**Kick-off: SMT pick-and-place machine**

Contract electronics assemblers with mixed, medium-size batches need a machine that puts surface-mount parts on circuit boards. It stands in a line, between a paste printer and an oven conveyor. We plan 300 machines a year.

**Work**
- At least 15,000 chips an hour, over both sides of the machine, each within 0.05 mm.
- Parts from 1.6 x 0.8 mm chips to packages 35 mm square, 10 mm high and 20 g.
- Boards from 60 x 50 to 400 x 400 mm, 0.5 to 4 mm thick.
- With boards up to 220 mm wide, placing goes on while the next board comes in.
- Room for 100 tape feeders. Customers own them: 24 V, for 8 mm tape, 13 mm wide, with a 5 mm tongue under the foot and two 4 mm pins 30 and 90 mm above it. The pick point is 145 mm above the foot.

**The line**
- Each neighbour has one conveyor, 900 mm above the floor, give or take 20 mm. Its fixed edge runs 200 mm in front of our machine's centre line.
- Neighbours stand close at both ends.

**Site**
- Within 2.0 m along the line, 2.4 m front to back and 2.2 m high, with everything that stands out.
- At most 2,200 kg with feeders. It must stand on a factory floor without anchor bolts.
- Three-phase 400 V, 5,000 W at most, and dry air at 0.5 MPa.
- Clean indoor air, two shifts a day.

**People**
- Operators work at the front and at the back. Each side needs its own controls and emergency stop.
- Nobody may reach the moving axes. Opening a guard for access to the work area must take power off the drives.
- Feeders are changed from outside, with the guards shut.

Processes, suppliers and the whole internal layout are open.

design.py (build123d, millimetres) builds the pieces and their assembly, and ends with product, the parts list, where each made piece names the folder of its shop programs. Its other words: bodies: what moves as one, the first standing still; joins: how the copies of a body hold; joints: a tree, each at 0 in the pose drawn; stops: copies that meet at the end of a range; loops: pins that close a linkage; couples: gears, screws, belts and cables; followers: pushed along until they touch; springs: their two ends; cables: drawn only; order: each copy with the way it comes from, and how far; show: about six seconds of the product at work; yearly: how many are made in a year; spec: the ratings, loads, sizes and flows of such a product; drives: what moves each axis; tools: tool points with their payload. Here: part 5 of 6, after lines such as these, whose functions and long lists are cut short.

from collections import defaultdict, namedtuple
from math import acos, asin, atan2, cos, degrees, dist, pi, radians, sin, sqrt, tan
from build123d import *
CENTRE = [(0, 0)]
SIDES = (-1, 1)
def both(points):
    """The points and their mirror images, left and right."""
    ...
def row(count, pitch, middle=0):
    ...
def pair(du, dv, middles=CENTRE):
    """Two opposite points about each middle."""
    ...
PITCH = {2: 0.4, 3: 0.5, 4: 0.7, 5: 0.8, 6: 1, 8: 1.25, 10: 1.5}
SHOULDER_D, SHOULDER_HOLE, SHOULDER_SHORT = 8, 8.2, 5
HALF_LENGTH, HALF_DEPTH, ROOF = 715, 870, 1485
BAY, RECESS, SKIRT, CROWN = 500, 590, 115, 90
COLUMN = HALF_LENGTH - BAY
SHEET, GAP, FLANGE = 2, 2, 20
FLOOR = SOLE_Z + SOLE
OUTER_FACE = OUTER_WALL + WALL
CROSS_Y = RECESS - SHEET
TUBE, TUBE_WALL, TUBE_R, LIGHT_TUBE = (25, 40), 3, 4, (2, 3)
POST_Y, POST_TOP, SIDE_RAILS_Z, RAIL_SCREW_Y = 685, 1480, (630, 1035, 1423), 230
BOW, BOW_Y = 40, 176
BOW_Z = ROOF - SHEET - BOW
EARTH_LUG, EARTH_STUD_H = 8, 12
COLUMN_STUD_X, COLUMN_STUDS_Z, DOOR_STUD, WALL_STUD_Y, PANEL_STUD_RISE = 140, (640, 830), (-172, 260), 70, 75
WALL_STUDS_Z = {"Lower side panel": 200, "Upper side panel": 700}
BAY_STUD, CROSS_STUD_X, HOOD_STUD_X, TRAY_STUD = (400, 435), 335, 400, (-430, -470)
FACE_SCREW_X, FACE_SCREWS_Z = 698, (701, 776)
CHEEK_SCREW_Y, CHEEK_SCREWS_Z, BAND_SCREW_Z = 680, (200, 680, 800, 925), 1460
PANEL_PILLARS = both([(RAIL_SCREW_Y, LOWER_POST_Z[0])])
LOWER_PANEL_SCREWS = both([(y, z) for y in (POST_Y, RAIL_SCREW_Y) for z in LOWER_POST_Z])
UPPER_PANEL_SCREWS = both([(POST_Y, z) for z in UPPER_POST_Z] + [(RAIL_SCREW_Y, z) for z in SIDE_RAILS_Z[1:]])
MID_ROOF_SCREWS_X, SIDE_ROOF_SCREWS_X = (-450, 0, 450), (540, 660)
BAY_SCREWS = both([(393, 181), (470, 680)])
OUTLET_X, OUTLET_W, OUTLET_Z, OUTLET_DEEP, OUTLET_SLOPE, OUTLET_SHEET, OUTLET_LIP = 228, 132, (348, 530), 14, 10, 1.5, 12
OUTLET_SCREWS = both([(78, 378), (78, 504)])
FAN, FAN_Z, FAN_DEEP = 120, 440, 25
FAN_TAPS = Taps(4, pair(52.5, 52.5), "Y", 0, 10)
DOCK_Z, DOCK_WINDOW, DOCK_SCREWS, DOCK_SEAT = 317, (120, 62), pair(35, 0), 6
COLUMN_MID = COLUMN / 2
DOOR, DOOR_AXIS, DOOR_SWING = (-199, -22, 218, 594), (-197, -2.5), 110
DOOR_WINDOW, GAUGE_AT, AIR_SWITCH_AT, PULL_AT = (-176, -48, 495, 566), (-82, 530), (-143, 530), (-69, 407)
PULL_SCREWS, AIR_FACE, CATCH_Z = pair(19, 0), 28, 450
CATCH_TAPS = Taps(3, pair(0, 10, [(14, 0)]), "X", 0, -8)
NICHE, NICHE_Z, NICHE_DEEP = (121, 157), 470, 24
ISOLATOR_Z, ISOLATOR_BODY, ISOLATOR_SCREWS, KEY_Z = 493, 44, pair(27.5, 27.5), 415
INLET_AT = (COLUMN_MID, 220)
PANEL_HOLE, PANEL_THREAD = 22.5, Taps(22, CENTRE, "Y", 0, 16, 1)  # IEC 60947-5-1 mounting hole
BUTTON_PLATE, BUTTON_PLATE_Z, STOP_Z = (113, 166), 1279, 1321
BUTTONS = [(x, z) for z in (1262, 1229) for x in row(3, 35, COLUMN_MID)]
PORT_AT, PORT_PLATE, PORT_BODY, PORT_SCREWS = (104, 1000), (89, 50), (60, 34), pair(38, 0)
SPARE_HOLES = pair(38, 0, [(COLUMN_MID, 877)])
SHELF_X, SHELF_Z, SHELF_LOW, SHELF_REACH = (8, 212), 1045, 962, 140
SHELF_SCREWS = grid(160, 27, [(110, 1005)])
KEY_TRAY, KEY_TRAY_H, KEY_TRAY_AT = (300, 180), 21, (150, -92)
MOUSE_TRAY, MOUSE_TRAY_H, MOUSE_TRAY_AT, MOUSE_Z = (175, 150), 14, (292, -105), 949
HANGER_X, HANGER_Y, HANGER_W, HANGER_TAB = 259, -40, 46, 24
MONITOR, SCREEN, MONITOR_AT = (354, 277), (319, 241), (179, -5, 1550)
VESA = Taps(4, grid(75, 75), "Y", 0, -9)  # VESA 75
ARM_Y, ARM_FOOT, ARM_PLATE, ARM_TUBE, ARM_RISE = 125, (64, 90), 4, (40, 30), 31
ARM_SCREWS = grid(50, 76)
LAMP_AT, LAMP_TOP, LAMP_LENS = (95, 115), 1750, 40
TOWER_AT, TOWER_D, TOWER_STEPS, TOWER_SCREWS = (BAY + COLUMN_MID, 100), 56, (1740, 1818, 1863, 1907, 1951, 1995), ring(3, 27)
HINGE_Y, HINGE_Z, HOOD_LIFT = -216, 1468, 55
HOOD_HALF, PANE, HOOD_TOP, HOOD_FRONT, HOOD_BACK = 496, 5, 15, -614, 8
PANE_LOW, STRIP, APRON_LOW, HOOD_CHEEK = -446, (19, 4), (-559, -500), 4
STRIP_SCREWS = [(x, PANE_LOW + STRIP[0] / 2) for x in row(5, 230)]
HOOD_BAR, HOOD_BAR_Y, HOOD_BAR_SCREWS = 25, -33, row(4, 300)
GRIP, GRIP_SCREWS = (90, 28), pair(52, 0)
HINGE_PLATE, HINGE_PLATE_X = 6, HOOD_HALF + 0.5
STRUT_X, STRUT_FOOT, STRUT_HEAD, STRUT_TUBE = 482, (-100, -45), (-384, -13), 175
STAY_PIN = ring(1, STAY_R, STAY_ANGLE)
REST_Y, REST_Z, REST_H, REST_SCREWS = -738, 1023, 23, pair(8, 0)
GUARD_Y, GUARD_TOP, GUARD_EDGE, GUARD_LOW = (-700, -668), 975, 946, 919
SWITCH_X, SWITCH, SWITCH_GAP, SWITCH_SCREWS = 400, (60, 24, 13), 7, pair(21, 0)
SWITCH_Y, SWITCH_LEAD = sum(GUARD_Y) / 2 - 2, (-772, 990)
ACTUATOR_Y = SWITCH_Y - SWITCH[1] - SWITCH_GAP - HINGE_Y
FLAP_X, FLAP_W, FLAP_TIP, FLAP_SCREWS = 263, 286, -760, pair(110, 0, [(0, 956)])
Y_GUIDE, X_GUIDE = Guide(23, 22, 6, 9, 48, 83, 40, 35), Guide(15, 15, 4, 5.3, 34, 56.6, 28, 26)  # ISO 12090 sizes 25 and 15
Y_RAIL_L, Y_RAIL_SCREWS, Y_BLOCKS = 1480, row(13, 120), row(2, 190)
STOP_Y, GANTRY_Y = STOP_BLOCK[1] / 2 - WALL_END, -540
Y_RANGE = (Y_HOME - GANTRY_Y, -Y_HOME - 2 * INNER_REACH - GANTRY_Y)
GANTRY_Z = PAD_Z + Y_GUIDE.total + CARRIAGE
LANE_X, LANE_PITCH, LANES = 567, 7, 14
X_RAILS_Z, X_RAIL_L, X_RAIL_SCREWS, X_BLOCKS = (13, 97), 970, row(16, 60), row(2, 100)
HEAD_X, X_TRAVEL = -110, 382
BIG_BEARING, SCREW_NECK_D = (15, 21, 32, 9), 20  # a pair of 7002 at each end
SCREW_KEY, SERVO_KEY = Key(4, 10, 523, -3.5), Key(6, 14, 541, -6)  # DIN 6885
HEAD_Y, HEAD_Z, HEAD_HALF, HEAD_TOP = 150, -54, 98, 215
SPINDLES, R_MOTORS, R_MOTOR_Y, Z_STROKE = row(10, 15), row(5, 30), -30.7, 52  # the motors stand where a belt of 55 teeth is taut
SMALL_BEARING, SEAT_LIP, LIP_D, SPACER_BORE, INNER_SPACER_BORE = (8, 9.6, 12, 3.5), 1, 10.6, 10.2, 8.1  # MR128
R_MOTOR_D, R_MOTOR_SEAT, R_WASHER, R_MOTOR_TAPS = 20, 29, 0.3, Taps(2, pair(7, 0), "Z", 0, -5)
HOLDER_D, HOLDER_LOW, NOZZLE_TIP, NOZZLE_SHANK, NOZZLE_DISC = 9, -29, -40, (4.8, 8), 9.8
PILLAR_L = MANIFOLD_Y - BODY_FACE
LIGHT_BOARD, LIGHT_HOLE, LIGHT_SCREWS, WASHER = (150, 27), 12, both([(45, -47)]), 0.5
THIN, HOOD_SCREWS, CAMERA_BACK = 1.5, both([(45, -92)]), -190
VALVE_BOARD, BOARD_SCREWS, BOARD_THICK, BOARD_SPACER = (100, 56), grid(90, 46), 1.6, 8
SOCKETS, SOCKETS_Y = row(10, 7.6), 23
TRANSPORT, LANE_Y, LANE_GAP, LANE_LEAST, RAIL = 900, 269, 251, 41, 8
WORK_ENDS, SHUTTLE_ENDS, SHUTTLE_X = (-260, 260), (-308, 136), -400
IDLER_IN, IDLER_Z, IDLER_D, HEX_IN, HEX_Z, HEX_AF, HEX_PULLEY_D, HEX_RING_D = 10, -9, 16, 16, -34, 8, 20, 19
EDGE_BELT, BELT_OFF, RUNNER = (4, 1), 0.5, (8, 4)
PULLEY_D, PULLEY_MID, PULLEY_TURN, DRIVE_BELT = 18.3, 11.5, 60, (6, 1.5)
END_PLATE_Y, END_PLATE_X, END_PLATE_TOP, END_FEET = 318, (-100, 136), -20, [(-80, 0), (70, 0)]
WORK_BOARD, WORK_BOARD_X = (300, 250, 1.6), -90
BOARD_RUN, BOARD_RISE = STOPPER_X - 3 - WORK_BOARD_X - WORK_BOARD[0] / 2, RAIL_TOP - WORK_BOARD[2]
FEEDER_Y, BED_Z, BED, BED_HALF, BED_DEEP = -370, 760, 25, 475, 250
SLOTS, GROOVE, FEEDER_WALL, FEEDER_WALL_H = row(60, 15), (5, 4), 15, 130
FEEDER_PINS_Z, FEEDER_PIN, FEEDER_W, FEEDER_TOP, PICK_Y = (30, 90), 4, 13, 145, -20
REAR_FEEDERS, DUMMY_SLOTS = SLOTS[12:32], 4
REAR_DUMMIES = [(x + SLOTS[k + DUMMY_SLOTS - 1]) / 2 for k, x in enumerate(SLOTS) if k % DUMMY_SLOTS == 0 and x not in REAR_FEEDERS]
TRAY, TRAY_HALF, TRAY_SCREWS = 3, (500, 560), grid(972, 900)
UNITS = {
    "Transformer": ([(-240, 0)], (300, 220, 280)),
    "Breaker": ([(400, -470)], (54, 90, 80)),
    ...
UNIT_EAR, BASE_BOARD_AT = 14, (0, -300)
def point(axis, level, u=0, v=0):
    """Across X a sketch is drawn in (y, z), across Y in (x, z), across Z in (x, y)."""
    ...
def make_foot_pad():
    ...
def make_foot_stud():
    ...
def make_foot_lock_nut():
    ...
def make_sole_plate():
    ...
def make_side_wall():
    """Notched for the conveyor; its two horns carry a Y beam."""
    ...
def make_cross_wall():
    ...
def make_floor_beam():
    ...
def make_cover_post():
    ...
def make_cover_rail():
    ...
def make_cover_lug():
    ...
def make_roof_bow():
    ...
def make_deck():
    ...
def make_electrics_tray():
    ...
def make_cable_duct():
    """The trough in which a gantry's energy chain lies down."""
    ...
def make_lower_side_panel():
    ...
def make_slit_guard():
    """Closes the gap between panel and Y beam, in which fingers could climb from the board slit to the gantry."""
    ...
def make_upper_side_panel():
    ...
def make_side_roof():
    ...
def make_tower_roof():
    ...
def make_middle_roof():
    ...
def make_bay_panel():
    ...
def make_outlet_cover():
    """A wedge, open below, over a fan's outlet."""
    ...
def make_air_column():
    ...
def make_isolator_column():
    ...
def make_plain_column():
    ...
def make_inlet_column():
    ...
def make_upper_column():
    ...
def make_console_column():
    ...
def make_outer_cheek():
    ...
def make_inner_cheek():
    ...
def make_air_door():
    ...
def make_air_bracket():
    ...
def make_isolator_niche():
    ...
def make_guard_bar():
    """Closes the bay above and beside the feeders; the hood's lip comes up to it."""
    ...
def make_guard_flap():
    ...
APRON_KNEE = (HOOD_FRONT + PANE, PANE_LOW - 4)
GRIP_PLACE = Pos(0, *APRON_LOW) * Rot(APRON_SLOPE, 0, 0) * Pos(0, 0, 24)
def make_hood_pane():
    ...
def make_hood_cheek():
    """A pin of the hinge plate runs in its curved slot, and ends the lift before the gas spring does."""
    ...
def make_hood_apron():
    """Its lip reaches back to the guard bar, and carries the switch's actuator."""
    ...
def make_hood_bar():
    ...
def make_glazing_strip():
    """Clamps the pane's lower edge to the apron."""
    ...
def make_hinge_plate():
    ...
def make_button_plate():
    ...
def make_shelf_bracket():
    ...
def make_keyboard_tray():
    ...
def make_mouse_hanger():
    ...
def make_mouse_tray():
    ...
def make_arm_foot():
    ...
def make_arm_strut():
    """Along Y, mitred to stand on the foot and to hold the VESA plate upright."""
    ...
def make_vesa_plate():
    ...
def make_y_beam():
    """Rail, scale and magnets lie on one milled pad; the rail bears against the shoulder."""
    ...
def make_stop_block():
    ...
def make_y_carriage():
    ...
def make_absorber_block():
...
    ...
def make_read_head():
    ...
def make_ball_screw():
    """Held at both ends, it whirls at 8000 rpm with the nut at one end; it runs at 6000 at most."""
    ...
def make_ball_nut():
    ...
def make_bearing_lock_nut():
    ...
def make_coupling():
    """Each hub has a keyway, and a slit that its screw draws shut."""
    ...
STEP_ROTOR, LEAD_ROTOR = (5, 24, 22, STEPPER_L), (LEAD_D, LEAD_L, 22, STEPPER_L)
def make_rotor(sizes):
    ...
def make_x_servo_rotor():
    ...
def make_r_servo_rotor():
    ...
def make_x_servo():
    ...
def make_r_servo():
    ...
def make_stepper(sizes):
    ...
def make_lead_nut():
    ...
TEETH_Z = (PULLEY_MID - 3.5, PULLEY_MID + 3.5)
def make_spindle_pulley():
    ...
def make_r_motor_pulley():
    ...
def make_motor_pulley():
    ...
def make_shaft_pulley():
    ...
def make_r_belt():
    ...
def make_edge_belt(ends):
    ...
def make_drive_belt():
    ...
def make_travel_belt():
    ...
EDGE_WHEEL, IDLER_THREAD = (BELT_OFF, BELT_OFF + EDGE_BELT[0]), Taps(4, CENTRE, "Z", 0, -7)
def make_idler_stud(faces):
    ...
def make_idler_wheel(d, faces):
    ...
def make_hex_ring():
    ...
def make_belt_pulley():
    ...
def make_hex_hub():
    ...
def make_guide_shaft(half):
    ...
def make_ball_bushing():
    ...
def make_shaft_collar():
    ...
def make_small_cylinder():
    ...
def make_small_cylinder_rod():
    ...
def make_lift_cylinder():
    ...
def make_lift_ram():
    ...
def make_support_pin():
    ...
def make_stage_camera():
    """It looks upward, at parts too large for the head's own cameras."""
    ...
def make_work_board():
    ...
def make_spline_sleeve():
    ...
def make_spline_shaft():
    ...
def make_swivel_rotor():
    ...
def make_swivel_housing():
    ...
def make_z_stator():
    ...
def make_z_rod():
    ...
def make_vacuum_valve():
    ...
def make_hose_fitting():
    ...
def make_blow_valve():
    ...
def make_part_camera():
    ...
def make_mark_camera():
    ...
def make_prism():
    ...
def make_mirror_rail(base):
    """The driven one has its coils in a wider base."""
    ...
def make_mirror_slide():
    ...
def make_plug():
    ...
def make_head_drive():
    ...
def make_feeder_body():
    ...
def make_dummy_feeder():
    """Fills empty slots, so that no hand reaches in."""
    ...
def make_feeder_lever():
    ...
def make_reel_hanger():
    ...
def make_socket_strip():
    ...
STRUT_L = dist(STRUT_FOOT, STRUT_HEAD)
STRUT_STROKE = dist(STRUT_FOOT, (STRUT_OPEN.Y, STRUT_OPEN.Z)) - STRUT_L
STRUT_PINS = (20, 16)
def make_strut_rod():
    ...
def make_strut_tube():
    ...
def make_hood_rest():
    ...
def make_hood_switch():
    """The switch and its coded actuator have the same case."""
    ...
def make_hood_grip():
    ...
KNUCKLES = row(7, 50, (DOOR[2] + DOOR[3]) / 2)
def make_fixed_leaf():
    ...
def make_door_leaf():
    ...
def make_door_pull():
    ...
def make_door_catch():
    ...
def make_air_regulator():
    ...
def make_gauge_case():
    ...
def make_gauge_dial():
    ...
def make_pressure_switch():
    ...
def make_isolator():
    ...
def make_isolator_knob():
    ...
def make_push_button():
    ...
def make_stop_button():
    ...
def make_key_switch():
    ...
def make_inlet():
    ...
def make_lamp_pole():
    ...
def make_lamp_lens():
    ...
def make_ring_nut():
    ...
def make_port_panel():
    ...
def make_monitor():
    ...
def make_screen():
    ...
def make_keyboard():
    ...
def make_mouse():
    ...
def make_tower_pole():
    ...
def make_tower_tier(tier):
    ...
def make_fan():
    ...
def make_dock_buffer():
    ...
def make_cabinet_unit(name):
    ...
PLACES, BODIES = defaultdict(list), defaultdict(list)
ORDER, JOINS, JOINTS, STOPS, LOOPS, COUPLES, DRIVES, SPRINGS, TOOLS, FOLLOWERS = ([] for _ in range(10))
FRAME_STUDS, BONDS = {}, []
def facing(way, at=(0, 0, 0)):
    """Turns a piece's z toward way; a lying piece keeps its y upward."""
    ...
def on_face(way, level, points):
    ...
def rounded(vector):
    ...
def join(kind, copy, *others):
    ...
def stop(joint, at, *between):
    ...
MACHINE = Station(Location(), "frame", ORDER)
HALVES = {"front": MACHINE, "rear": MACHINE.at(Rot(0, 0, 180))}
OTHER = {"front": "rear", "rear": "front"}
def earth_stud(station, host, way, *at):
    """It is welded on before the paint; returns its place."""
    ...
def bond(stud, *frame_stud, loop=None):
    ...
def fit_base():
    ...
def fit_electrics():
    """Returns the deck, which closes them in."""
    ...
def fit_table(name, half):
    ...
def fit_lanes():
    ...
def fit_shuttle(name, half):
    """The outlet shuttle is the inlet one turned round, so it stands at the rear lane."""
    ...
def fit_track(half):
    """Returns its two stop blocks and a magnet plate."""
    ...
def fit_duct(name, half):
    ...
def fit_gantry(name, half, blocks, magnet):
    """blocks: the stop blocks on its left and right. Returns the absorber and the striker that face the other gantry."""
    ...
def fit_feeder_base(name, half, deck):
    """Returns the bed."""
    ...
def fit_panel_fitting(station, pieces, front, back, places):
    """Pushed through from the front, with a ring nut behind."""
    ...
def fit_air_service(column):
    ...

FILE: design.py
def fit_lower_columns(name, half):
    for side in SIDES:
        column = half.at(side * BAY, -HALF_DEPTH, 0).aside()
        kind = {("front", -1): "Air", ("front", 1): "Isolator", ("rear", -1): "Plain", ("rear", 1): "Inlet"}[name, side]
        sheet = column.put(f"{kind} column", "+Z", 0)
        bond(earth_stud(column, sheet, "+Y", side * COLUMN_STUD_X, SHEET, COLUMN_STUDS_Z[0]), name, side, COLUMN_STUDS_Z[0])
        if kind == "Air":
            door = column.joint("air door", "hinge", "-Z", (0, DOOR_SWING), (*DOOR_AXIS, KNUCKLES[3]), holds_by="hand")
            leaves = column.unit(["Fixed leaf", ("Door leaf", door.body)], "+Y", 300, Pos(*DOOR_AXIS, 0))
            panel = door.put("Air door", "-Y", 20)
            join("weld", leaves[0], sheet)  # spot welds
            join("weld", leaves[1], panel)
            bond(earth_stud(door, panel, "+Y", DOOR_STUD[0], SHEET, DOOR_STUD[1]), name, side, DOOR_STUD[1])
            join("weld", sheet, column.put("Air bracket", "+Y", 300))
            catch = column.put("Door catch", "+Y", 300, Pos(-SHEET, SHEET, CATCH_Z))
            column.screws("Button screw M3x8", "+X", 0, [(y + SHEET, CATCH_Z + z) for y, z in CATCH_TAPS.points])
            door.put("Door pull", "-Y", 20, Pos(PULL_AT[0], 0, PULL_AT[1]))
            door.screws("Button screw M3x6", "-Y", -2, [(PULL_AT[0] + u, PULL_AT[1]) for u, _ in PULL_SCREWS])
            fit_air_service(column)
            stop(door.body, 0, panel, catch)
            stop(door.body, DOOR_SWING, panel, leaves[0])
        elif kind == "Isolator":
            join("weld", sheet, column.put("Isolator niche", "+Y", 300, Pos(COLUMN_MID, SHEET + NICHE_DEEP, NICHE_Z)))
            column.unit(["Isolator", "Isolator knob"], "-Y", 90, Pos(COLUMN_MID, NICHE_DEEP, ISOLATOR_Z))
            column.screws("Button screw M4x8", "-Y", NICHE_DEEP - 3, [(COLUMN_MID + u, ISOLATOR_Z + v) for u, v in ISOLATOR_SCREWS])
            fit_panel_fitting(column, ["Key switch"], NICHE_DEEP, NICHE_DEEP + SHEET, [(COLUMN_MID, KEY_Z)])
        elif kind == "Inlet":
            fit_panel_fitting(column, ["Mains gland", "Air inlet"], 0, SHEET, pair(30, 0, [INLET_AT]))
        half.bring(column, f"{kind} column", "-Y", 300)
        half.screws("Button screw M10x16", "-Y", -HALF_DEPTH, [(side * FACE_SCREW_X, FACE_SCREWS_Z[0])])
        half.screws("Button screw M5x10", "-X" if side > 0 else "+X", side * BAY, [(-CHEEK_SCREW_Y, z) for z in CHEEK_SCREWS_Z[:2]])


def fit_console(column):
    column.put("Button plate", "-Y", 20)
    column.put("Stop collar", "-Y", 20, facing("-Y", (COLUMN_MID, -SHEET, STOP_Z)))
    fit_panel_fitting(column, ["Stop button"], -SHEET - 1, SHEET, [(COLUMN_MID, STOP_Z)])
    fit_panel_fitting(column, [f"{colour} button" for colour in ("Red", "Green", "White", "Blue", "White", "White")], -SHEET, SHEET, BUTTONS)
    column.put("Port panel", "-Y", 30, Pos(PORT_AT[0], 0, PORT_AT[1]))
    column.screws("Button screw M4x8", "-Y", -2, [(PORT_AT[0] + u, PORT_AT[1]) for u, _ in PORT_SCREWS])
    column.screws("Button screw M4x6", "-Y", 0, SPARE_HOLES)
    fit_panel_fitting(column.at(Pos(*LAMP_AT, ROOF) * Rot(-90, 0, 0)), [["Lamp pole", "Lamp lens"]], 0, SHEET, CENTRE)


def fit_desk(name, column):
    shelf = column.aside()
    bracket = shelf.put("Shelf bracket", "+Z", 0)
    keys = shelf.put("Keyboard tray", "+Z", 20, Pos(*KEY_TRAY_AT, SHELF_Z))
    hanger = shelf.put("Mouse hanger", "-Z", 20, Pos(HANGER_X, HANGER_Y, MOUSE_Z + SHEET))
    mat = shelf.put("Mouse tray", "-Z", 30, Pos(*MOUSE_TRAY_AT, MOUSE_Z))
    join("weld", keys, bracket, hanger)
    join("weld", mat, hanger)
    column.bring(shelf, f"{name} shelf", "-Y", 40)
    column.screws("Button screw M4x8", "-Y", -SHEET, SHELF_SCREWS)
    join("rests", column.put("Keyboard", "+Z", 30, Pos(KEY_TRAY_AT[0], KEY_TRAY_AT[1] - 15, SHELF_Z + SHEET)), keys)
    join("rests", column.put("Mouse", "+Z", 20, Pos(MOUSE_TRAY_AT[0] - 14, MOUSE_TRAY_AT[1] - 20, MOUSE_Z + SHEET)), mat)
    arm = column.at(MONITOR_AT[0], ARM_Y, ROOF).aside()
    foot = arm.put("Arm foot", "+Z", 0)
    strut = arm.put("Arm strut", "+Z", 20, Pos(0, 0, ARM_PLATE) * Rot(-ARM_RISE, 0, 0))
    join("weld", strut, foot, arm.put("VESA plate", "-Y", 20, Pos(0, MONITOR_AT[1] - ARM_Y, MONITOR_AT[2] - ROOF)))
    column.bring(arm, f"{name} monitor arm", "+Z", 30)
    column.screws("Button screw M4x8", "+Z", ROOF + ARM_PLATE, [(MONITOR_AT[0] + u, ARM_Y + 15 + v) for u, v in ARM_SCREWS])
    column.unit(["Monitor", "Screen"], "-Y", 30, Pos(*MONITOR_AT))
    column.screws("Button screw M4x12", "+Y", MONITOR_AT[1] + ARM_PLATE, [(MONITOR_AT[0] + u, MONITOR_AT[2] + v) for u, v in VESA.points])


def fit_switch(station, piece):
    station.put(piece, "+Z", 20)
    station.screws("Cap screw M4x12", "+Z", SWITCH[2] - 5, SWITCH_SCREWS)


def fit_upper_columns(name, half):
    """Returns the two rests on which the hood lies."""
    rests = []
    for side, inward, outward in ((-1, "+X", "-X"), (1, "-X", "+X")):
        column = half.at(side * BAY, -HALF_DEPTH, 0).aside()
        sheet = column.put("Console column" if side > 0 else "Upper column", "+Z", 0)
        join("weld", sheet, column.put("Inner cheek", inward, 20, Pos(min(side * SHEET, 0), 0, 0)))
        join("weld", sheet, column.put("Outer cheek", outward, 20, Pos(side * COLUMN - max(side * SHEET, 0), 0, 0)))
        bond(earth_stud(column, sheet, "+Y", side * COLUMN_STUD_X, SHEET, COLUMN_STUDS_Z[1]), name, side, COLUMN_STUDS_Z[1])
        if side > 0:
            fit_console(column)
        half.bring(column, f"{name} column {side + 2}", "-Y", 560)
        half.screws("Button screw M10x16", "-Y", -HALF_DEPTH, [(side * FACE_SCREW_X, FACE_SCREWS_Z[1])])
        half.screws("Button screw M5x10", inward, side * BAY, [(-CHEEK_SCREW_Y, CHEEK_SCREWS_Z[2])])
        half.screws("Button screw M5x10", outward, side * HALF_LENGTH, [(-POST_Y, BAND_SCREW_Z)])
        rest = half.at(Pos(side * BAY, REST_Y, REST_Z - REST_H / 2) * Rot(0, 0, 90 - 90 * side))
        rests.append(rest.put("Hood rest", "-X", 20))
        rest.screws("Cap screw M4x12", "-X", -8, REST_SCREWS)
    guard = half.aside()
    guard.put("Guard bar", "+Z", 0)
    guard.many("Guard flap", "-Z", 40, [Pos(x, 0, 0) for x in row(2, 2 * FLAP_X)])
    guard.screws("Button screw M4x6", "-Y", GUARD_Y[0], both([(FLAP_X + u, z) for u, z in FLAP_SCREWS]))
    fit_switch(guard.at(SWITCH_X, SWITCH_Y, GUARD_TOP), "Hood switch")
    half.bring(guard, f"{name} guard", "-Y", 240)
    for side, inward in ((-1, "+X"), (1, "-X")):
        half.screws("Button screw M5x16", inward, side * (BAY - SHEET), [(-CHEEK_SCREW_Y, CHEEK_SCREWS_Z[3])])
    fit_desk(name, half.at(BAY, -HALF_DEPTH, 0))
    return rests


def fit_hood(name, half, rests):
    """It is hung in its bow on the bench, and lowered between the columns."""
    hinge = half.at(0, HINGE_Y, HINGE_Z).aside()
    bow = hinge.put("Roof bow", "+Z", 0, Pos(0, -BOW_Y - HINGE_Y, BOW_Z + BOW / 2 - HINGE_Z))
    join("weld", bow, *hinge.many("Hinge plate", "-Y", 20, [Pos(x, 0, 0) for x in (HINGE_PLATE_X, -HINGE_PLATE_X - HINGE_PLATE)]))
    FRAME_STUDS[name, "hood"] = earth_stud(hinge, bow, "-Z", HOOD_STUD_X, -BOW_Y - HINGE_Y, BOW_Z - HINGE_Z)
    hood = hinge.joint(f"{name} hood", "hinge", "-X", (0, HOOD_LIFT), holds_by="hand")
    bench = hood.aside()
    bar = bench.put("Hood bar", "+Z", 0, Pos(0, HOOD_BAR_Y, HOOD_TOP - PANE - HOOD_BAR / 2))
    cheeks = [bench.put("Hood cheek", way, 20, Pos(x, 0, 0)) for way, x in (("-X", -HOOD_HALF), ("+X", HOOD_HALF - HOOD_CHEEK))]
    join("weld", bar, *cheeks)
    join("weld", bench.put("Hood apron", "-Y", 100), *cheeks)
    bond(earth_stud(bench, bar, "-Z", HOOD_STUD_X, HOOD_BAR_Y, HOOD_TOP - PANE - HOOD_BAR), name, "hood")
    fit_switch(bench.at(SWITCH_X, ACTUATOR_Y, APRON_LOW[1] + SHEET), "Hood actuator")
    join("glue", bench.put("Hood pane", "+Z", 480), *cheeks)
    bench.screws("Button screw M4x10", "+Z", HOOD_TOP, [(x, HOOD_BAR_Y) for x in HOOD_BAR_SCREWS])
    bench.put("Glazing strip", "-Y", 15)
    bench.screws("Button screw M4x10", "+Y", APRON_KNEE[0] + SHEET, STRIP_SCREWS)
    bench.at(GRIP_PLACE).put("Hood grip", "+Y", 30)
    bench.at(GRIP_PLACE).screws("Button screw M3x6", "-Y", 0, GRIP_SCREWS)
    hinge.bring(bench, f"{name} hood", "-Y", 150)
    along = Vector(0, *STRUT_HEAD) - Vector(0, *STRUT_FOOT)
    for side, inward, label, cheek, rest in zip(SIDES, ("+X", "-X"), ("left", "right"), cheeks, rests):
        _, pin = hinge.screws("Shoulder screw 8x5", inward, side * (HINGE_PLATE_X - SHOULDER_SHORT), CENTRE + STAY_PIN)
        stop(hood.body, 0, cheek, rest)
        stop(hood.body, HOOD_LIFT, cheek, pin)
        strut = hinge.at(Plane((side * STRUT_X, *STRUT_FOOT), along, (side, 0, 0)).location)
        rod = strut.joint(f"{name} {label} strut", "hinge", "+Z")
        barrel = rod.joint(f"{name} {label} strut tube", "slide", "+X", (0, round(STRUT_STROKE + 0.05, 1)), (STRUT_L - STRUT_TUBE, 0, 0))
        rod.unit(["Strut rod", ("Strut tube", barrel.body)], "-Z", 30)
        hinge.screws("Shoulder screw 8x20", inward, side * (HINGE_PLATE_X - STRUT_PINS[0]), [STRUT_FOOT])
        hood.screws("Shoulder screw 8x16", inward, side * (HOOD_HALF - HOOD_CHEEK - STRUT_PINS[1]), [STRUT_HEAD])
        barrel.loop(hood.body, "+Z", (STRUT_L, 0, 0))
    half.bring(hinge, f"{name} hood and bow", "+Z", 560)
    half.many("Cap screw M6x10", "+Z", 60, on_face("+Z", BOW_Z + TUBE_WALL, both([(OUTER_FACE + TUBE[0] / 2, -BOW_Y)])))


def fit_panels(name, half):
    half.many("Panel pillar", "+X", 20, on_face("+X", OUTER_FACE, PANEL_PILLARS))
    for piece, screws in (("Lower side panel", LOWER_PANEL_SCREWS), ("Upper side panel", UPPER_PANEL_SCREWS)):
        panel = half.at(HALF_LENGTH, 0, 0).aside()
        sheet = panel.put(piece, "+Z", 0)
        if piece == "Upper side panel":
            join("weld", sheet, panel.put("Slit guard", "-X", 20))
        bond(earth_stud(panel, sheet, "-X", -SHEET, 0, WALL_STUDS_Z[piece] + PANEL_STUD_RISE), name, piece, loop=Vector(half.way("-Y")) * 250)
        half.bring(panel, f"{name} {piece.lower()}", "+X", 30)
        half.screws("Button screw M5x10", "+X", HALF_LENGTH, screws)
    half.put("Side roof" if name == "front" else "Tower roof", "+Z", 60, Pos(0, 0, ROOF))
    half.screws("Button screw M5x10", "+Z", ROOF, pair(0, BOW_Y, [(x, 0) for x in SIDE_ROOF_SCREWS_X]))


def fit_bay(name, half):
    outlets = row(2, 2 * OUTLET_X)
    panel = half.at(0, -RECESS, 0).aside()
    bond(earth_stud(panel, panel.put("Bay panel", "+Z", 0), "+Y", BAY_STUD[0], SHEET, BAY_STUD[1]), name, "Bay panel")
    panel.many("Fan", "+Y", 20, [Pos(x, SHEET, FAN_Z) for x in outlets])
    panel.screws("Button screw M4x10", "-Y", 0, [(x + u, FAN_Z + v) for x in outlets for u, v in FAN_TAPS.points])
    panel.many("Outlet cover", "-Y", 20, [Pos(x, 0, 0) for x in outlets])
    panel.screws("Button screw M4x6", "-Y", -OUTLET_SHEET, [(x + u, z) for x in outlets for u, z in OUTLET_SCREWS])
    half.bring(panel, f"{name} bay panel", "-Y", 320)
    half.screws("Button screw M6x12", "-Y", -RECESS, BAY_SCREWS)
    half.many("Dock buffer", "-Y", 30, [Pos(x, -CROSS_Y, DOCK_Z) for x in outlets])
    half.many("Cap screw M6x20", "-Y", 45, on_face("-Y", -CROSS_Y - DOCK_SEAT, [(x + u, DOCK_Z) for x in outlets for u, _ in DOCK_SCREWS]))


def fit_feeders(half, bed, positions):
    for x in positions:
        body = half.unit(["Feeder body", "Feeder lever", "Reel hanger"], "-Y", 620, Pos(x, FEEDER_Y, BED_Z))[0]
        join("clamp", body, bed)  # by its own latch


def fit_dummies(half, bed, positions):
    for x in positions:
        join("clamp", half.put("Dummy feeder", "-Y", 400, Pos(x, FEEDER_Y, BED_Z)), bed)  # by its own latch


def fit_conveyor():
    for name, half in HALVES.items():
        fit_table(name, half)
    fit_lanes()
    for name, half in zip(("inlet", "outlet"), HALVES.values()):
        fit_shuttle(name, half)
    load_board()


def fit_gantries():
    blocks, magnets = {}, {}
    for name, half in HALVES.items():
        blocks[name], magnets[name] = fit_track(half)
    inner = {name: fit_gantry(name, half, (blocks[OTHER[name]][1], blocks[name][0]), magnets[name]) for name, half in HALVES.items()}
    for name, half in HALVES.items():
        (absorber, rod, _), striker = inner[name], inner[OTHER[name]][2]
        FOLLOWERS.append({"joint": f"{name} inner absorber", "between": [rod, striker], "toward": 1})
        stop(f"{name} Y", Y_RANGE[1], absorber, striker)
        fit_duct(name, half)


def fit_covers():
    for name, half in HALVES.items():
        fit_bay(name, half)
        fit_lower_columns(name, half)
        fit_hood(name, half, fit_upper_columns(name, half))
    for name, half in HALVES.items():
        fit_panels(name, half)
    MACHINE.put("Middle roof", "+Z", 20, Pos(0, 0, ROOF))
    MACHINE.screws("Button screw M5x10", "+Z", ROOF, pair(0, BOW_Y, [(x, 0) for x in MID_ROOF_SCREWS_X]))
    tower = HALVES["rear"].at(*TOWER_AT, ROOF)
    tower.unit(["Tower pole", "Green tier", "Amber tier", "Red tier", "Tower cap"], "+Z", 20)
    tower.screws("Button screw M4x10", "+Z", 5, TOWER_SCREWS)


def load_board():
    """The belts carry it to the stopper; there the last of the table's stroke raises it against the lips."""
    entry = MACHINE.at(WORK_BOARD_X, LANE_GAP / 2 - LANE_Y, TRANSPORT)
    entry.joint("board", "slide", "+X", (0, BOARD_RUN), holds_by="load", comes_out=True).put("Work board", "-X", 780)


fit_base()
DECK_COPY = fit_electrics()
fit_conveyor()
BEDS = {name: fit_feeder_base(name, half, DECK_COPY) for name, half in HALVES.items()}
fit_gantries()
fit_covers()
fit_feeders(HALVES["front"], BEDS["front"], SLOTS)
fit_feeders(HALVES["rear"], BEDS["rear"], REAR_FEEDERS)
fit_dummies(HALVES["rear"], BEDS["rear"], REAR_DUMMIES)


def copies(name, piece):
    return [place * piece for place in PLACES[name]]


if __name__ == "__main__":
    assembly = Compound(children=[
        *copies("Sole plate", make_sole_plate()),  # Sole plate
        *copies("Floor beam", make_floor_beam()),  # Floor beam
        *copies("Cross wall", make_cross_wall()),  # Cross wall
        *copies("Side wall", make_side_wall()),  # Side wall
        *copies("Cover lug", make_cover_lug()),  # Cover lug
        *copies("Cover post", make_cover_post()),  # Cover post
        *copies("Cover rail", make_cover_rail()),  # Cover rail
        *copies("Earth stud", make_earth_stud()),  # Earth stud
        *copies("Foot stud", make_foot_stud()),  # Foot stud
        *copies("Foot pad", make_foot_pad()),  # Foot pad
        *copies("Foot lock nut", make_foot_lock_nut()),  # Foot lock nut
        *copies("Electrics tray", make_electrics_tray()),  # Electrics tray
        *copies("Transformer", make_cabinet_unit("Transformer")),  # Transformer
        *copies("Breaker", make_cabinet_unit("Breaker")),  # Breaker
        *copies("Branch breakers", make_cabinet_unit("Branch breakers")),  # Branch breakers
        *copies("Fuse rail", make_cabinet_unit("Fuse rail")),  # Fuse rail
        *copies("Mains filter", make_cabinet_unit("Mains filter")),  # Mains filter
        *copies("Contactor", make_cabinet_unit("Contactor")),  # Contactor
        *copies("Safety relay", make_cabinet_unit("Safety relay")),  # Safety relay
        *copies("Terminal rail", make_cabinet_unit("Terminal rail")),  # Terminal rail
        *copies("Logic supply", make_cabinet_unit("Logic supply")),  # Logic supply
        *copies("Motor supply", make_cabinet_unit("Motor supply")),  # Motor supply
        *copies("Servo amplifier", make_cabinet_unit("Servo amplifier")),  # Servo amplifier
        *copies("Stepper rack", make_cabinet_unit("Stepper rack")),  # Stepper rack
        *copies("Computer", make_cabinet_unit("Computer")),  # Computer
        *copies("Vacuum pump", make_cabinet_unit("Vacuum pump")),  # Vacuum pump
        *copies("Valve island", make_cabinet_unit("Valve island")),  # Valve island
        *copies("Board spacer", make_pillar(3, BOARD_SPACER)),  # Board spacer
        *copies("Valve board", make_valve_board()),  # Valve board
        *copies("Deck", make_deck()),  # Deck
        *copies("Lift cylinder", make_lift_cylinder()),  # Lift cylinder
        *copies("Lift ram", make_lift_ram()),  # Lift ram
        *copies("Table carrier", make_table_carrier()),  # Table carrier
        *copies("Level yoke", make_level_yoke()),  # Level yoke
        *copies("Yoke bracket", make_yoke_bracket()),  # Yoke bracket
        *copies("Support table", make_support_table()),  # Support table
        *copies("Support pin", make_support_pin()),  # Support pin
        *copies("Fixed rail", make_fixed_rail()),  # Fixed rail
        *copies("Pulley bearing", make_hex_ring()),  # Pulley bearing
        *copies("Belt pulley", make_belt_pulley()),  # Belt pulley
        *copies("Lane runner", make_lane_runner()),  # Lane runner
        *copies("Idler stud", make_idler_stud(EDGE_WHEEL)),  # Idler stud
        *copies("Idler wheel", make_idler_wheel(IDLER_D, EDGE_WHEEL)),  # Idler wheel
        *copies("Lane belt", make_edge_belt(WORK_ENDS)),  # Lane belt
        *copies("Lane lip", make_lane_lip()),  # Lane lip
        *copies("Shaft bearing", make_hex_ring()),  # Shaft bearing
        *copies("Hex hub", make_hex_hub()),  # Hex hub
        *copies("Board sensor", make_barrel_sensor()),  # Board sensor
        *copies("Stepper", make_stepper(STEP_ROTOR)),  # Stepper
        *copies("Stepper rotor", make_rotor(STEP_ROTOR)),  # Stepper rotor
        *copies("Moving rail", make_moving_rail()),  # Moving rail
        *copies("Ball bushing", make_ball_bushing()),  # Ball bushing
        *copies("Lead nut", make_lead_nut()),  # Lead nut
        *copies("Buffer", make_buffer()),  # Buffer
        *copies("Shaft collar", make_shaft_collar()),  # Shaft collar
        *copies("Lane guide shaft", make_guide_shaft(LANE_Y + RAIL)),  # Lane guide shaft
        *copies("Lane hex shaft", make_lane_hex_shaft()),  # Lane hex shaft
        *copies("Shaft pulley", make_shaft_pulley()),  # Shaft pulley
        *copies("Motor pulley", make_motor_pulley()),  # Motor pulley
        *copies("Drive belt", make_drive_belt()),  # Drive belt
        *copies("Width stepper", make_stepper(LEAD_ROTOR)),  # Width stepper
        *copies("Lead screw", make_rotor(LEAD_ROTOR)),  # Lead screw
        *copies("Small cylinder", make_small_cylinder()),  # Small cylinder
        *copies("Small cylinder rod", make_small_cylinder_rod()),  # Small cylinder rod
        *copies("Nozzle changer", make_nozzle_changer()),  # Nozzle changer
        *copies("Changer shutter", make_changer_shutter()),  # Changer shutter
        *copies("Shutter pin", make_shoulder_screw(THIN + 0.2, 5, 4)),  # Shutter pin
        *copies("Large nozzle", make_nozzle("Large nozzle")),  # Large nozzle
        *copies("Nozzle O-ring", make_o_ring()),  # Nozzle O-ring
        *copies("Nozzle", make_nozzle("Nozzle")),  # Nozzle
        *copies("Small nozzle", make_nozzle("Small nozzle")),  # Small nozzle
        *copies("Fine nozzle", make_nozzle("Fine nozzle")),  # Fine nozzle
        *copies("Stage camera", make_stage_camera()),  # Stage camera
        *copies("Reject box", make_reject_box()),  # Reject box
        *copies("End plate", make_end_plate()),  # End plate
        *copies("Shuttle spine", make_shuttle_spine()),  # Shuttle spine
        *copies("Return stud", make_idler_stud(TEETH_Z)),  # Return stud
        *copies("Return wheel", make_idler_wheel(PULLEY_D, TEETH_Z)),  # Return wheel
        *copies("Shuttle rail", make_shuttle_rail()),  # Shuttle rail
        *copies("Shuttle runner", make_shuttle_runner()),  # Shuttle runner
        *copies("Shuttle belt", make_edge_belt(SHUTTLE_ENDS)),  # Shuttle belt
        *copies("Shuttle lip", make_shuttle_lip()),  # Shuttle lip
        *copies("Belt clamp", make_belt_clamp()),  # Belt clamp
        *copies("Shuttle guide shaft", make_guide_shaft(END_PLATE_Y + RAIL)),  # Shuttle guide shaft
        *copies("Shuttle hex shaft", make_shuttle_hex_shaft()),  # Shuttle hex shaft
        *copies("Travel belt", make_travel_belt()),  # Travel belt
        *copies("Work board", make_work_board()),  # Work board
        *copies("Feeder bed", make_feeder_bed()),  # Feeder bed
        *copies("Feeder wall", make_feeder_wall()),  # Feeder wall
        *copies("Socket strip", make_socket_strip()),  # Socket strip
        *copies("Y beam", make_y_beam()),  # Y beam
        *copies("Y rail", make_guide_rail(Y_GUIDE, Y_RAIL_L, Y_RAIL_SCREWS)),  # Y rail
        *copies("Y block", make_guide_block(Y_GUIDE)),  # Y block
        *copies("Magnet plate", make_magnet_plate()),  # Magnet plate
        *copies("Tape scale", make_tape_scale()),  # Tape scale
        *copies("Stop block", make_stop_block()),  # Stop block
        *copies("X beam", make_x_beam()),  # X beam
        *copies("X rail", make_guide_rail(X_GUIDE, X_RAIL_L, X_RAIL_SCREWS)),  # X rail
        *copies("Ball screw", make_ball_screw()),  # Ball screw
        *copies("Ball nut", make_ball_nut()),  # Ball nut
        *copies("Nut housing", make_nut_housing()),  # Nut housing
        *copies("Bearing housing", make_bearing_housing()),  # Bearing housing
        *copies("Thrust bearing outer ring", make_outer_ring(BIG_BEARING)),  # Thrust bearing outer ring
        *copies("Thrust bearing inner ring", make_inner_ring(BIG_BEARING)),  # Thrust bearing inner ring
        *copies("Bearing retainer", make_bearing_retainer()),  # Bearing retainer
        *copies("Bearing lock nut", make_bearing_lock_nut()),  # Bearing lock nut
        *copies("Screw key", make_key(SCREW_KEY)),  # Screw key
        *copies("X block", make_guide_block(X_GUIDE)),  # X block
        *copies("Limit sensor", make_limit_sensor()),  # Limit sensor
        *copies("Cable clip", make_cable_clip()),  # Cable clip
        *copies("Y carriage", make_y_carriage()),  # Y carriage
        *copies("Y coil", make_y_coil()),  # Y coil
        *copies("Read head", make_read_head()),  # Read head
        *copies("Head plate", make_head_plate()),  # Head plate
        *copies("Camera block", make_camera_block()),  # Camera block
        *copies("Part camera", make_part_camera()),  # Part camera
        *copies("Board washer", make_ring(3.2, 7, WASHER)),  # Board washer
        *copies("Light board", make_light_board()),  # Light board
        *copies("Mirror stage", make_mirror_rail(24)),  # Mirror stage
        *copies("Stage table", make_mirror_slide()),  # Stage table
        *copies("Mirror rail", make_mirror_rail(7)),  # Mirror rail
        *copies("Mirror block", make_mirror_slide()),  # Mirror block
        *copies("Mirror yoke", make_mirror_yoke()),  # Mirror yoke
        *copies("Prism", make_prism()),  # Prism
        *copies("Camera cover", make_camera_cover()),  # Camera cover
        *copies("Plug", make_plug()),  # Plug
        *copies("Head body", make_head_body()),  # Head body
        *copies("Spindle bearing outer ring", make_outer_ring(SMALL_BEARING)),  # Spindle bearing outer ring
        *copies("Spindle bearing inner ring", make_inner_ring(SMALL_BEARING)),  # Spindle bearing inner ring
        *copies("Bearing spacer", make_bearing_spacer()),  # Bearing spacer
        *copies("Inner spacer", make_inner_spacer()),  # Inner spacer
        *copies("Bearing keeper", make_bearing_keeper()),  # Bearing keeper
        *copies("Spline sleeve", make_spline_sleeve()),  # Spline sleeve
        *copies("Spline shaft", make_spline_shaft()),  # Spline shaft
        *copies("Spindle pulley", make_spindle_pulley()),  # Spindle pulley
        *copies("R servo", make_r_servo()),  # R servo
        *copies("R servo rotor", make_r_servo_rotor()),  # R servo rotor
        *copies("Motor washer", make_ring(2.2, 5, R_WASHER)),  # Motor washer
        *copies("R motor pulley", make_r_motor_pulley()),  # R motor pulley
        *copies("R belt", make_r_belt()),  # R belt
        *copies("Swivel rotor", make_swivel_rotor()),  # Swivel rotor
        *copies("Swivel housing", make_swivel_housing()),  # Swivel housing
        *copies("Z stator", make_z_stator()),  # Z stator
        *copies("Z rod", make_z_rod()),  # Z rod
        *copies("Lift spring", make_lift_spring()),  # Lift spring
        *copies("Spring nut", make_spring_nut()),  # Spring nut
        *copies("Nozzle holder", make_nozzle_holder()),  # Nozzle holder
        *copies("Nozzle clip", make_nozzle_clip()),  # Nozzle clip
        *copies("Mark camera", make_mark_camera()),  # Mark camera
        *copies("Manifold pillar", make_pillar(4, PILLAR_L)),  # Manifold pillar
        *copies("Manifold", make_manifold()),  # Manifold
        *copies("Hose fitting", make_hose_fitting()),  # Hose fitting
        *copies("Blow valve", make_blow_valve()),  # Blow valve
        *copies("Vacuum valve", make_vacuum_valve()),  # Vacuum valve
        *copies("Head shelf", make_head_shelf()),  # Head shelf
        *copies("Head drive", make_head_drive()),  # Head drive
        *copies("Head cover", make_head_cover()),  # Head cover
        *copies("Loop gland", make_loop_gland()),  # Loop gland
        *copies("Limit flag", make_limit_flag()),  # Limit flag
        *copies("Absorber block", make_absorber_block()),  # Absorber block
        *copies("Absorber", make_absorber()),  # Absorber
        *copies("Absorber rod", make_absorber_rod()),  # Absorber rod
        *copies("Absorber nut", make_absorber_nut()),  # Absorber nut
        *copies("Bumper block", make_bumper_block()),  # Bumper block
        *copies("Rail buffer", make_rail_buffer()),  # Rail buffer
        *copies("Striker", make_striker()),  # Striker
        *copies("Coupling", make_coupling()),  # Coupling
        *copies("Motor plate", make_motor_plate()),  # Motor plate
        *copies("X servo", make_x_servo()),  # X servo
        *copies("X servo rotor", make_x_servo_rotor()),  # X servo rotor
        *copies("Servo key", make_key(SERVO_KEY)),  # Servo key
        *copies("Cable duct", make_cable_duct()),  # Cable duct
        *copies("Chain end", make_chain_end()),  # Chain end
        *copies("Chain mast", make_chain_mast()),  # Chain mast
        *copies("Bay panel", make_bay_panel()),  # Bay panel
        *copies("Fan", make_fan()),  # Fan
        *copies("Outlet cover", make_outlet_cover()),  # Outlet cover
        *copies("Dock buffer", make_dock_buffer()),  # Dock buffer
        *copies("Air column", make_air_column()),  # Air column
        *copies("Fixed leaf", make_fixed_leaf()),  # Fixed leaf
        *copies("Door leaf", make_door_leaf()),  # Door leaf
        *copies("Air door", make_air_door()),  # Air door
        *copies("Air bracket", make_air_bracket()),  # Air bracket
        *copies("Door catch", make_door_catch()),  # Door catch
        *copies("Door pull", make_door_pull()),  # Door pull
        *copies("Air regulator", make_air_regulator()),  # Air regulator
        *copies("Gauge case", make_gauge_case()),  # Gauge case
        *copies("Gauge dial", make_gauge_dial()),  # Gauge dial
        *copies("Pressure switch", make_pressure_switch()),  # Pressure switch
        *copies("Isolator column", make_isolator_column()),  # Isolator column
        *copies("Isolator niche", make_isolator_niche()),  # Isolator niche
        *copies("Isolator", make_isolator()),  # Isolator
        *copies("Isolator knob", make_isolator_knob()),  # Isolator knob
        *copies("Key switch", make_key_switch()),  # Key switch
        *copies("Ring nut", make_ring_nut()),  # Ring nut
        *copies("Upper column", make_upper_column()),  # Upper column
        *copies("Inner cheek", make_inner_cheek()),  # Inner cheek
        *copies("Outer cheek", make_outer_cheek()),  # Outer cheek
        *copies("Hood rest", make_hood_rest()),  # Hood rest
        *copies("Console column", make_console_column()),  # Console column
        *copies("Button plate", make_button_plate()),  # Button plate
        *copies("Stop collar", make_ring(PANEL_HOLE, 60, 1)),  # Stop collar
        *copies("Stop button", make_stop_button()),  # Stop button
        *copies("Red button", make_push_button()),  # Red button
        *copies("Green button", make_push_button()),  # Green button
        *copies("White button", make_push_button()),  # White button
        *copies("Blue button", make_push_button()),  # Blue button
        *copies("Port panel", make_port_panel()),  # Port panel
        *copies("Lamp pole", make_lamp_pole()),  # Lamp pole
        *copies("Lamp lens", make_lamp_lens()),  # Lamp lens
        *copies("Guard bar", make_guard_bar()),  # Guard bar
        *copies("Guard flap", make_guard_flap()),  # Guard flap
        *copies("Hood switch", make_hood_switch()),  # Hood switch
        *copies("Shelf bracket", make_shelf_bracket()),  # Shelf bracket
        *copies("Keyboard tray", make_keyboard_tray()),  # Keyboard tray
        *copies("Mouse hanger", make_mouse_hanger()),  # Mouse hanger
        *copies("Mouse tray", make_mouse_tray()),  # Mouse tray
        *copies("Keyboard", make_keyboard()),  # Keyboard
        *copies("Mouse", make_mouse()),  # Mouse
        *copies("Arm foot", make_arm_foot()),  # Arm foot
        *copies("Arm strut", make_arm_strut()),  # Arm strut
        *copies("VESA plate", make_vesa_plate()),  # VESA plate
        *copies("Monitor", make_monitor()),  # Monitor
        *copies("Screen", make_screen()),  # Screen
        *copies("Roof bow", make_roof_bow()),  # Roof bow
        *copies("Hinge plate", make_hinge_plate()),  # Hinge plate
        *copies("Hood bar", make_hood_bar()),  # Hood bar

        *copies("Hood cheek", make_hood_cheek()),  # Hood cheek
        *copies("Hood apron", make_hood_apron()),  # Hood apron
        *copies("Hood actuator", make_hood_switch()),  # Hood actuator
        *copies("Hood pane", make_hood_pane()),  # Hood pane
        *copies("Glazing strip", make_glazing_strip()),  # Glazing strip
        *copies("Hood grip", make_hood_grip()),  # Hood grip
        *copies("Strut rod", make_strut_rod()),  # Strut rod
        *copies("Strut tube", make_strut_tube()),  # Strut tube
        *copies("Plain column", make_plain_column()),  # Plain column
        *copies("Inlet column", make_inlet_column()),  # Inlet column
        *copies("Mains gland", make_inlet()),  # Mains gland
        *copies("Air inlet", make_inlet()),  # Air inlet
        *copies("Panel pillar", make_pillar(5, TUBE[0])),  # Panel pillar
        *copies("Lower side panel", make_lower_side_panel()),  # Lower side panel
        *copies("Upper side panel", make_upper_side_panel()),  # Upper side panel
        *copies("Slit guard", make_slit_guard()),  # Slit guard
        *copies("Side roof", make_side_roof()),  # Side roof
        *copies("Tower roof", make_tower_roof()),  # Tower roof
        *copies("Middle roof", make_middle_roof()),  # Middle roof
        *copies("Tower pole", make_tower_pole()),  # Tower pole
        *copies("Green tier", make_tower_tier(1)),  # Green tier
        *copies("Amber tier", make_tower_tier(2)),  # Amber tier
        *copies("Red tier", make_tower_tier(3)),  # Red tier
        *copies("Tower cap", make_tower_tier(4)),  # Tower cap
        *copies("Feeder body", make_feeder_body()),  # Feeder body
        *copies("Feeder lever", make_feeder_lever()),  # Feeder lever
        *copies("Reel hanger", make_reel_hanger()),  # Reel hanger
        *copies("Dummy feeder", make_dummy_feeder()),  # Dummy feeder
        *copies("Button screw M3x6", make_button_screw(3, 6)),  # Button screw M3x6
        *copies("Button screw M3x8", make_button_screw(3, 8)),  # Button screw M3x8
        *copies("Button screw M3x10", make_button_screw(3, 10)),  # Button screw M3x10
        *copies("Button screw M3x12", make_button_screw(3, 12)),  # Button screw M3x12
        *copies("Button screw M4x6", make_button_screw(4, 6)),  # Button screw M4x6
        *copies("Button screw M4x8", make_button_screw(4, 8)),  # Button screw M4x8
        *copies("Button screw M4x10", make_button_screw(4, 10)),  # Button screw M4x10
        *copies("Button screw M4x12", make_button_screw(4, 12)),  # Button screw M4x12
        *copies("Button screw M5x10", make_button_screw(5, 10)),  # Button screw M5x10
        *copies("Button screw M5x12", make_button_screw(5, 12)),  # Button screw M5x12
        *copies("Button screw M5x16", make_button_screw(5, 16)),  # Button screw M5x16
        *copies("Button screw M6x12", make_button_screw(6, 12)),  # Button screw M6x12
        *copies("Button screw M10x16", make_button_screw(10, 16)),  # Button screw M10x16
        *copies("Cap screw M2x4", make_cap_screw(2, 4)),  # Cap screw M2x4
        *copies("Cap screw M2x8", make_cap_screw(2, 8)),  # Cap screw M2x8
        *copies("Cap screw M2x10", make_cap_screw(2, 10)),  # Cap screw M2x10
        *copies("Cap screw M2x30", make_cap_screw(2, 30)),  # Cap screw M2x30
        *copies("Cap screw M3x6", make_cap_screw(3, 6)),  # Cap screw M3x6
        *copies("Cap screw M3x8", make_cap_screw(3, 8)),  # Cap screw M3x8
        *copies("Cap screw M3x10", make_cap_screw(3, 10)),  # Cap screw M3x10
        *copies("Cap screw M3x12", make_cap_screw(3, 12)),  # Cap screw M3x12
        *copies("Cap screw M3x16", make_cap_screw(3, 16)),  # Cap screw M3x16
        *copies("Cap screw M3x22", make_cap_screw(3, 22)),  # Cap screw M3x22
        *copies("Cap screw M3x30", make_cap_screw(3, 30)),  # Cap screw M3x30
        *copies("Cap screw M4x10", make_cap_screw(4, 10)),  # Cap screw M4x10
        *copies("Cap screw M4x12", make_cap_screw(4, 12)),  # Cap screw M4x12
        *copies("Cap screw M4x16", make_cap_screw(4, 16)),  # Cap screw M4x16
        *copies("Cap screw M4x20", make_cap_screw(4, 20)),  # Cap screw M4x20
        *copies("Cap screw M4x25", make_cap_screw(4, 25)),  # Cap screw M4x25
        *copies("Cap screw M4x30", make_cap_screw(4, 30)),  # Cap screw M4x30
        *copies("Cap screw M4x40", make_cap_screw(4, 40)),  # Cap screw M4x40
        *copies("Cap screw M4x60", make_cap_screw(4, 60)),  # Cap screw M4x60
        *copies("Cap screw M5x8", make_cap_screw(5, 8)),  # Cap screw M5x8
        *copies("Cap screw M5x10", make_cap_screw(5, 10)),  # Cap screw M5x10
        *copies("Cap screw M5x12", make_cap_screw(5, 12)),  # Cap screw M5x12
        *copies("Cap screw M5x16", make_cap_screw(5, 16)),  # Cap screw M5x16
        *copies("Cap screw M5x20", make_cap_screw(5, 20)),  # Cap screw M5x20
        *copies("Cap screw M5x35", make_cap_screw(5, 35)),  # Cap screw M5x35
        *copies("Cap screw M6x10", make_cap_screw(6, 10)),  # Cap screw M6x10
        *copies("Cap screw M6x20", make_cap_screw(6, 20)),  # Cap screw M6x20
        *copies("Cap screw M6x25", make_cap_screw(6, 25)),  # Cap screw M6x25
        *copies("Cap screw M6x35", make_cap_screw(6, 35)),  # Cap screw M6x35
        *copies("Cap screw M8x25", make_cap_screw(8, 25)),  # Cap screw M8x25
        *copies("Cap screw M8x30", make_cap_screw(8, 30)),  # Cap screw M8x30
        *copies("Cap screw M8x45", make_cap_screw(8, 45)),  # Cap screw M8x45
        *copies("Cap screw M8x55", make_cap_screw(8, 55)),  # Cap screw M8x55
        *copies("Cap screw M10x30", make_cap_screw(10, 30)),  # Cap screw M10x30
        *copies("Cap screw M10x60", make_cap_screw(10, 60)),  # Cap screw M10x60
        *copies("Dowel 5x20", make_dowel(5, 20)),  # Dowel 5x20
        *copies("Dowel 6x20", make_dowel(6, 20)),  # Dowel 6x20
        *copies("Dowel 8x40", make_dowel(8, 40)),  # Dowel 8x40
        *copies("Set screw M3x4", make_set_screw(3, 4)),  # Set screw M3x4
        *copies("Set screw M3x10", make_set_screw(3, 10)),  # Set screw M3x10
        *copies("Set screw M4x5", make_set_screw(4, 5)),  # Set screw M4x5
        *copies("Set screw M6x6", make_set_screw(6, 6)),  # Set screw M6x6
        *copies("Shoulder screw 8x5", make_shoulder_screw(5)),  # Shoulder screw 8x5
        *copies("Shoulder screw 8x20", make_shoulder_screw(20)),  # Shoulder screw 8x20
        *copies("Shoulder screw 8x16", make_shoulder_screw(16)),  # Shoulder screw 8x16
    ])


def made(name, material, finish, **more):
    return {name: {"folder": name.lower().replace(" ", "_"), "material": material, "finish": finish, **more}}


def alike(names, material, finish):
    return {key: value for name in names for key, value in made(name, material, finish).items()}


def threads(*groups, male=False):
    return [{"male": male, "d": g.d, "pitch": g.pitch or PITCH[g.d], "from": point(g.axis, g.start, *p), "to": point(g.axis, g.end, *p)} for g in groups for p in g.points]


def bought(name, material, finish, grams=None, female=(), male=(), **more):
    listed = threads(*female) + threads(*male, male=True)
    return {"bought": name, "material": material, "finish": finish, **({"grams": grams} if grams else {}), **({"threads": listed} if listed else {}), **more}


STEEL, SHEET_STEEL, ALUMINIUM, PLASTIC = "mild steel S235", "steel DC01", "aluminium 6061-T6", "ABS"
WHITE, GREY, DARK, BLACK, FRAME = "#e9eaeb paint", "#b9bcc2 paint", "#77797c paint", "#161618 paint", "#2b2c2f paint"
BLACK_PLASTIC, WHITE_PLASTIC, ANODISED = "black plastic", "#eeeeee plastic", "black anodised aluminium"
STANDARDS = {"Cap screw": "ISO4762", "Button screw": "ISO7380", "Set screw": "ISO4026", "Dowel": "ISO2338"}
Y_GUIDEWAY, X_GUIDEWAY = "linear ball guide size 25, preloaded, sealed", "linear ball guide size 15, preloaded, sealed"
Y_MOTOR, Y_ENCODER = "iron-core linear motor 450 N, 900 N peak, 200 V", "optical linear encoder 1 um with limit switches, 5 V"
BALL_SCREW, X_SERVO = "high-speed ball screw 25 x 20, ground, preloaded nut with wipers", "AC servo motor 750 W 200 V, 2.4 N m, 6000 rpm, 17-bit encoder"
R_SERVO, Z_MOTOR = "brushless servo motor 20 mm 48 V 10 W with encoder", "linear servo motor 14 mm 48 V 8 N with encoder"
SHOCK_ABSORBER = "hydraulic shock absorber M25 x 1.5, stroke 25, 136 J, with return spring"
SPLINE, SWIVEL = "hollow ball spline 4 mm with sleeve", "rotary vacuum swivel M4 with thrust bearings"
STEP_MOTOR, LEAD_MOTOR = "stepper motor NEMA 17 48 V 1.5 A 0.45 N m", "stepper motor NEMA 17 48 V with lead screw Tr8 x 2 and nut"
FEEDER, TOWER_LAMP, GAS_SPRING = "electric tape feeder 8 mm 24 V with spring clip latch", "signal tower 56 mm 24 V 6 W", "gas spring 330 N, stroke 95"
CABINET = {
    "Transformer": ("three-phase transformer 5 kVA, 200 to 415 V in, 200 V out", "#5a4a3a paint", 48000),
    "Breaker": ("circuit breaker, 3 poles, 10 A, curve D", WHITE_PLASTIC, 400),
    "Branch breakers": ("circuit breakers on a rail: 3 poles 16 A main, 3 poles 13 A, 2 poles 4 A, 3 A and 2 A", WHITE_PLASTIC, 1300),
    "Fuse rail": ("fuse terminals for 24 V and 48 V, 14 ways, 0.5 to 10 A", "grey plastic", 300),
    "Mains filter": ("three-phase mains filter 20 A", "aluminium", 1400),
    "Contactor": ("safety contactor with mirror contact, 3 poles, 25 A, coil 24 V", "grey plastic", 550),
    "Safety relay": ("two-channel safety relay 24 V with manual reset and feedback input", "yellow plastic", 350),
    "Terminal rail": ("terminal blocks 32 A with earth bar", "grey plastic", 700),
    "Logic supply": ("power supply 24 V 480 W", "aluminium", 1500),
    "Motor supply": ("power supply 48 V 960 W", "aluminium", 2400),
    "Servo amplifier": ("servo amplifier 200 V 1 kW, 18 A peak, with dynamic brake", BLACK_PLASTIC, 1700),
    "Stepper rack": ("stepper driver, 10 axes, 48 V 2 A", "aluminium", 2800),
    "Computer": ("industrial PC 200 V 250 W with motion controller and frame grabber", "#cfcfc8 paint", 13000),
    "Vacuum pump": ("piston vacuum pump 200 V 400 W on rubber mounts", "aluminium", 14000),
    "Valve island": ("valve island, 6 solenoid valves 24 V 1 W, with a dump valve at its inlet", "aluminium", 900),
}
SPINDLE_NUMBERS = range(1, len(SPINDLES) + 1)
AT_WORK = {"front": SPINDLE_NUMBERS[:4], "rear": SPINDLE_NUMBERS[:2]}
FIRST_SPINDLE = MACHINE.at(HEAD_X + SPINDLES[0], GANTRY_Y + HEAD_Y, GANTRY_Z + HEAD_Z)
BELT_TURN = round(360 * BOARD_RUN / (pi * (HEX_PULLEY_D + EDGE_BELT[1])))

TIP_Z = GANTRY_Z + HEAD_Z + NOZZLE_TIP
PICK, PLACE = TIP_Z - BED_Z - FEEDER_TOP - 0.1, TIP_Z - TRANSPORT - WORK_BOARD[2] - 0.5  # the Z motors press by force control, with stroke in hand


def lower(half, stroke):
    return {f"{half} Z{n}": -stroke for n in AT_WORK[half]}


def turned(half, angle):
    return {f"{half} R{n}": angle for n in AT_WORK[half][::2]}


# ---------------------------------------------------------------- cables and hoses
#
# Rails
#   400 V, 3 phases, 7.2 A   gland, isolator, 10 A breaker, filter, transformer
#   200 V, 3 phases, 14 A    transformer, 16 A breaker; branch breakers to the contactors (13 A), the pump (4 A), the 24 V supply (3 A) and the computer (2 A)
#   200 V, switched          two contactors in series; from there the six amplifiers and the 48 V supply
#   48 V, 20 A               motor supply; fuses to the stepper rack (10 A) and each head drive (10 A)
#   24 V, 20 A               logic supply; fuses to the safety relay (1 A), the base's valve board (2 A), each fan (0.5 A), each head (3 A),
#                            each feeder socket strip (5 A) and the computer's I/O (4 A), which feeds monitors, stage cameras, sensors and buttons
#   protective earth         the terminal rail's bar; a stud on the frame and one on the tray; a strap to each column, panel, door and hood; a core in each motor cable
# Drivers and inputs
#   Y coils (4) and their read heads     an amplifier each, 18 A peak; a power and an encoder cable through the Y chain
#   X servos (2)                         an amplifier each; a power and an encoder cable through the Y chain
#   X limit sensors (4)                  computer, through the Y chain
#   Z motors, R servos, mirror stage     head drive, 3 A peak; one lead each, with its encoder's cores
#   cameras, light board                 head drive's hub, then the camera link through the X loop and the Y chain to the computer
#   vacuum valves                        the head's valve board; their sensors and the blow valve go to the head drive
#   vacuum and blow air                  a hose each from the pump and the valve island's manifold, through chain and loop
#   steppers (10)                        stepper rack, 2 A; leads through the deck
#   board sensors, stage cameras, pressure switch, other buttons, key switch, feeders, monitors     computer
#   valve island, tower and call lamps   the base's valve board
#   stop buttons and hood switches       safety relay, two channels; it drops both contactors and the island's dump valve, and the amplifiers brake the axes
#   mirror contacts of both contactors   safety relay's feedback input, in series; it resets only when both have opened
#   blue buttons                         safety relay's reset; its signal contact goes to the computer

CABLES, TERMINALS = [], defaultdict(int)
POWER, SIGNAL, HOSE, EARTH = "black rubber", "grey plastic", "#3a7bd5 plastic", "#9acd32 plastic"
BEND, LANE_WINDOW_Y = 4, -400
GANTRY_RISER, CONSOLE_RISER = (-775, 580), (-812, 555)
OUTPUTS = {"valves": range(6), "lamp": [6], "tower": [8, 7, 9]}  # of the base's valve board
RESET_BUTTON = BUTTONS[3]  # the blue one


def on(station, *points):
    return [(station.body, Vector(station.spot(*p))) for p in points]


def lay(d, finish, *runs):
    """Each run lies on one body, with its corners rounded; between two runs the cable hangs free."""
    through = []
    for run in runs:
        body, corners = run[0][0], [corner for _, corner in run]
        legs = [b - a for a, b in zip(corners, corners[1:])]
        stations = [(corners[0], legs[0])]
        for k, (corner, before, after) in enumerate(zip(corners[1:], legs, legs[1:])):
            room = min(before.length * (0.5 if k else 1), after.length * (0.5 if k < len(legs) - 2 else 1))
            short = min(BEND * d * tan(radians(before.get_angle(after)) / 2), room)
            stations += [(corner - before.normalized() * short, before), (corner + after.normalized() * short, after)]
        stations.append((corners[-1], legs[-1]))
        for k, (spot, way) in enumerate(stations):
            if not k or (spot - stations[k - 1][0]).length > 0.5:
                through.append([body, [round(v, 2) for v in spot], rounded(way.normalized())])
    CABLES.append({"d": d, "finish": finish, "through": through})


def terminal(unit, level, copy=0, side=1):
    """From a cabinet unit's next free terminal straight up to a level."""
    places, (wide, deep, high) = UNITS[unit]
    taken = TERMINALS[unit, copy, side]
    TERMINALS[unit, copy, side] += 1
    x = places[copy][0] + (13 if wide > 100 else 9.5) * ((taken + 1) // 2) * (-1) ** taken
    y, top = places[copy][1] + side * (deep / 2 - 12), FLOOR + TRAY + high - 8
    if unit in ("Transformer", "Vacuum pump"):
        x, y, top = x + (wide / 2 - 40) * side, places[copy][1], top + 8
    return on(MACHINE, (x, y, top), (x, y, level))


def board_terminal(output, level):
    x, y = BASE_BOARD_AT[0] + SOCKETS[output], BASE_BOARD_AT[1] + SOCKETS_Y
    return on(MACHINE, (x, y, FLOOR + TRAY + BOARD_SPACER + BOARD_THICK), (x, y, level))


def lug(stud, reach=EARTH_STUD_H + 4):
    return on(stud, (EARTH_LUG, 0, EARTH_STUD_H), (EARTH_LUG, 0, reach))


def link(d, finish, source, load, level, copies=(0, 0), sides=(-1, -1)):
    lay(d, finish, terminal(source, level, copies[0], sides[0]) + terminal(load, level, copies[1], sides[1])[::-1])


def riser(half, lane, kind, top):
    """Through the side wall's window, along between the walls, and up inside the column."""
    (y, level), x, window = kind, LANE_X + LANE_PITCH * lane, LANE_WINDOW_Y + LANE_PITCH * lane
    return on(half, (420, window, level), (x, window, level), (x, y, level), (x, y, top))
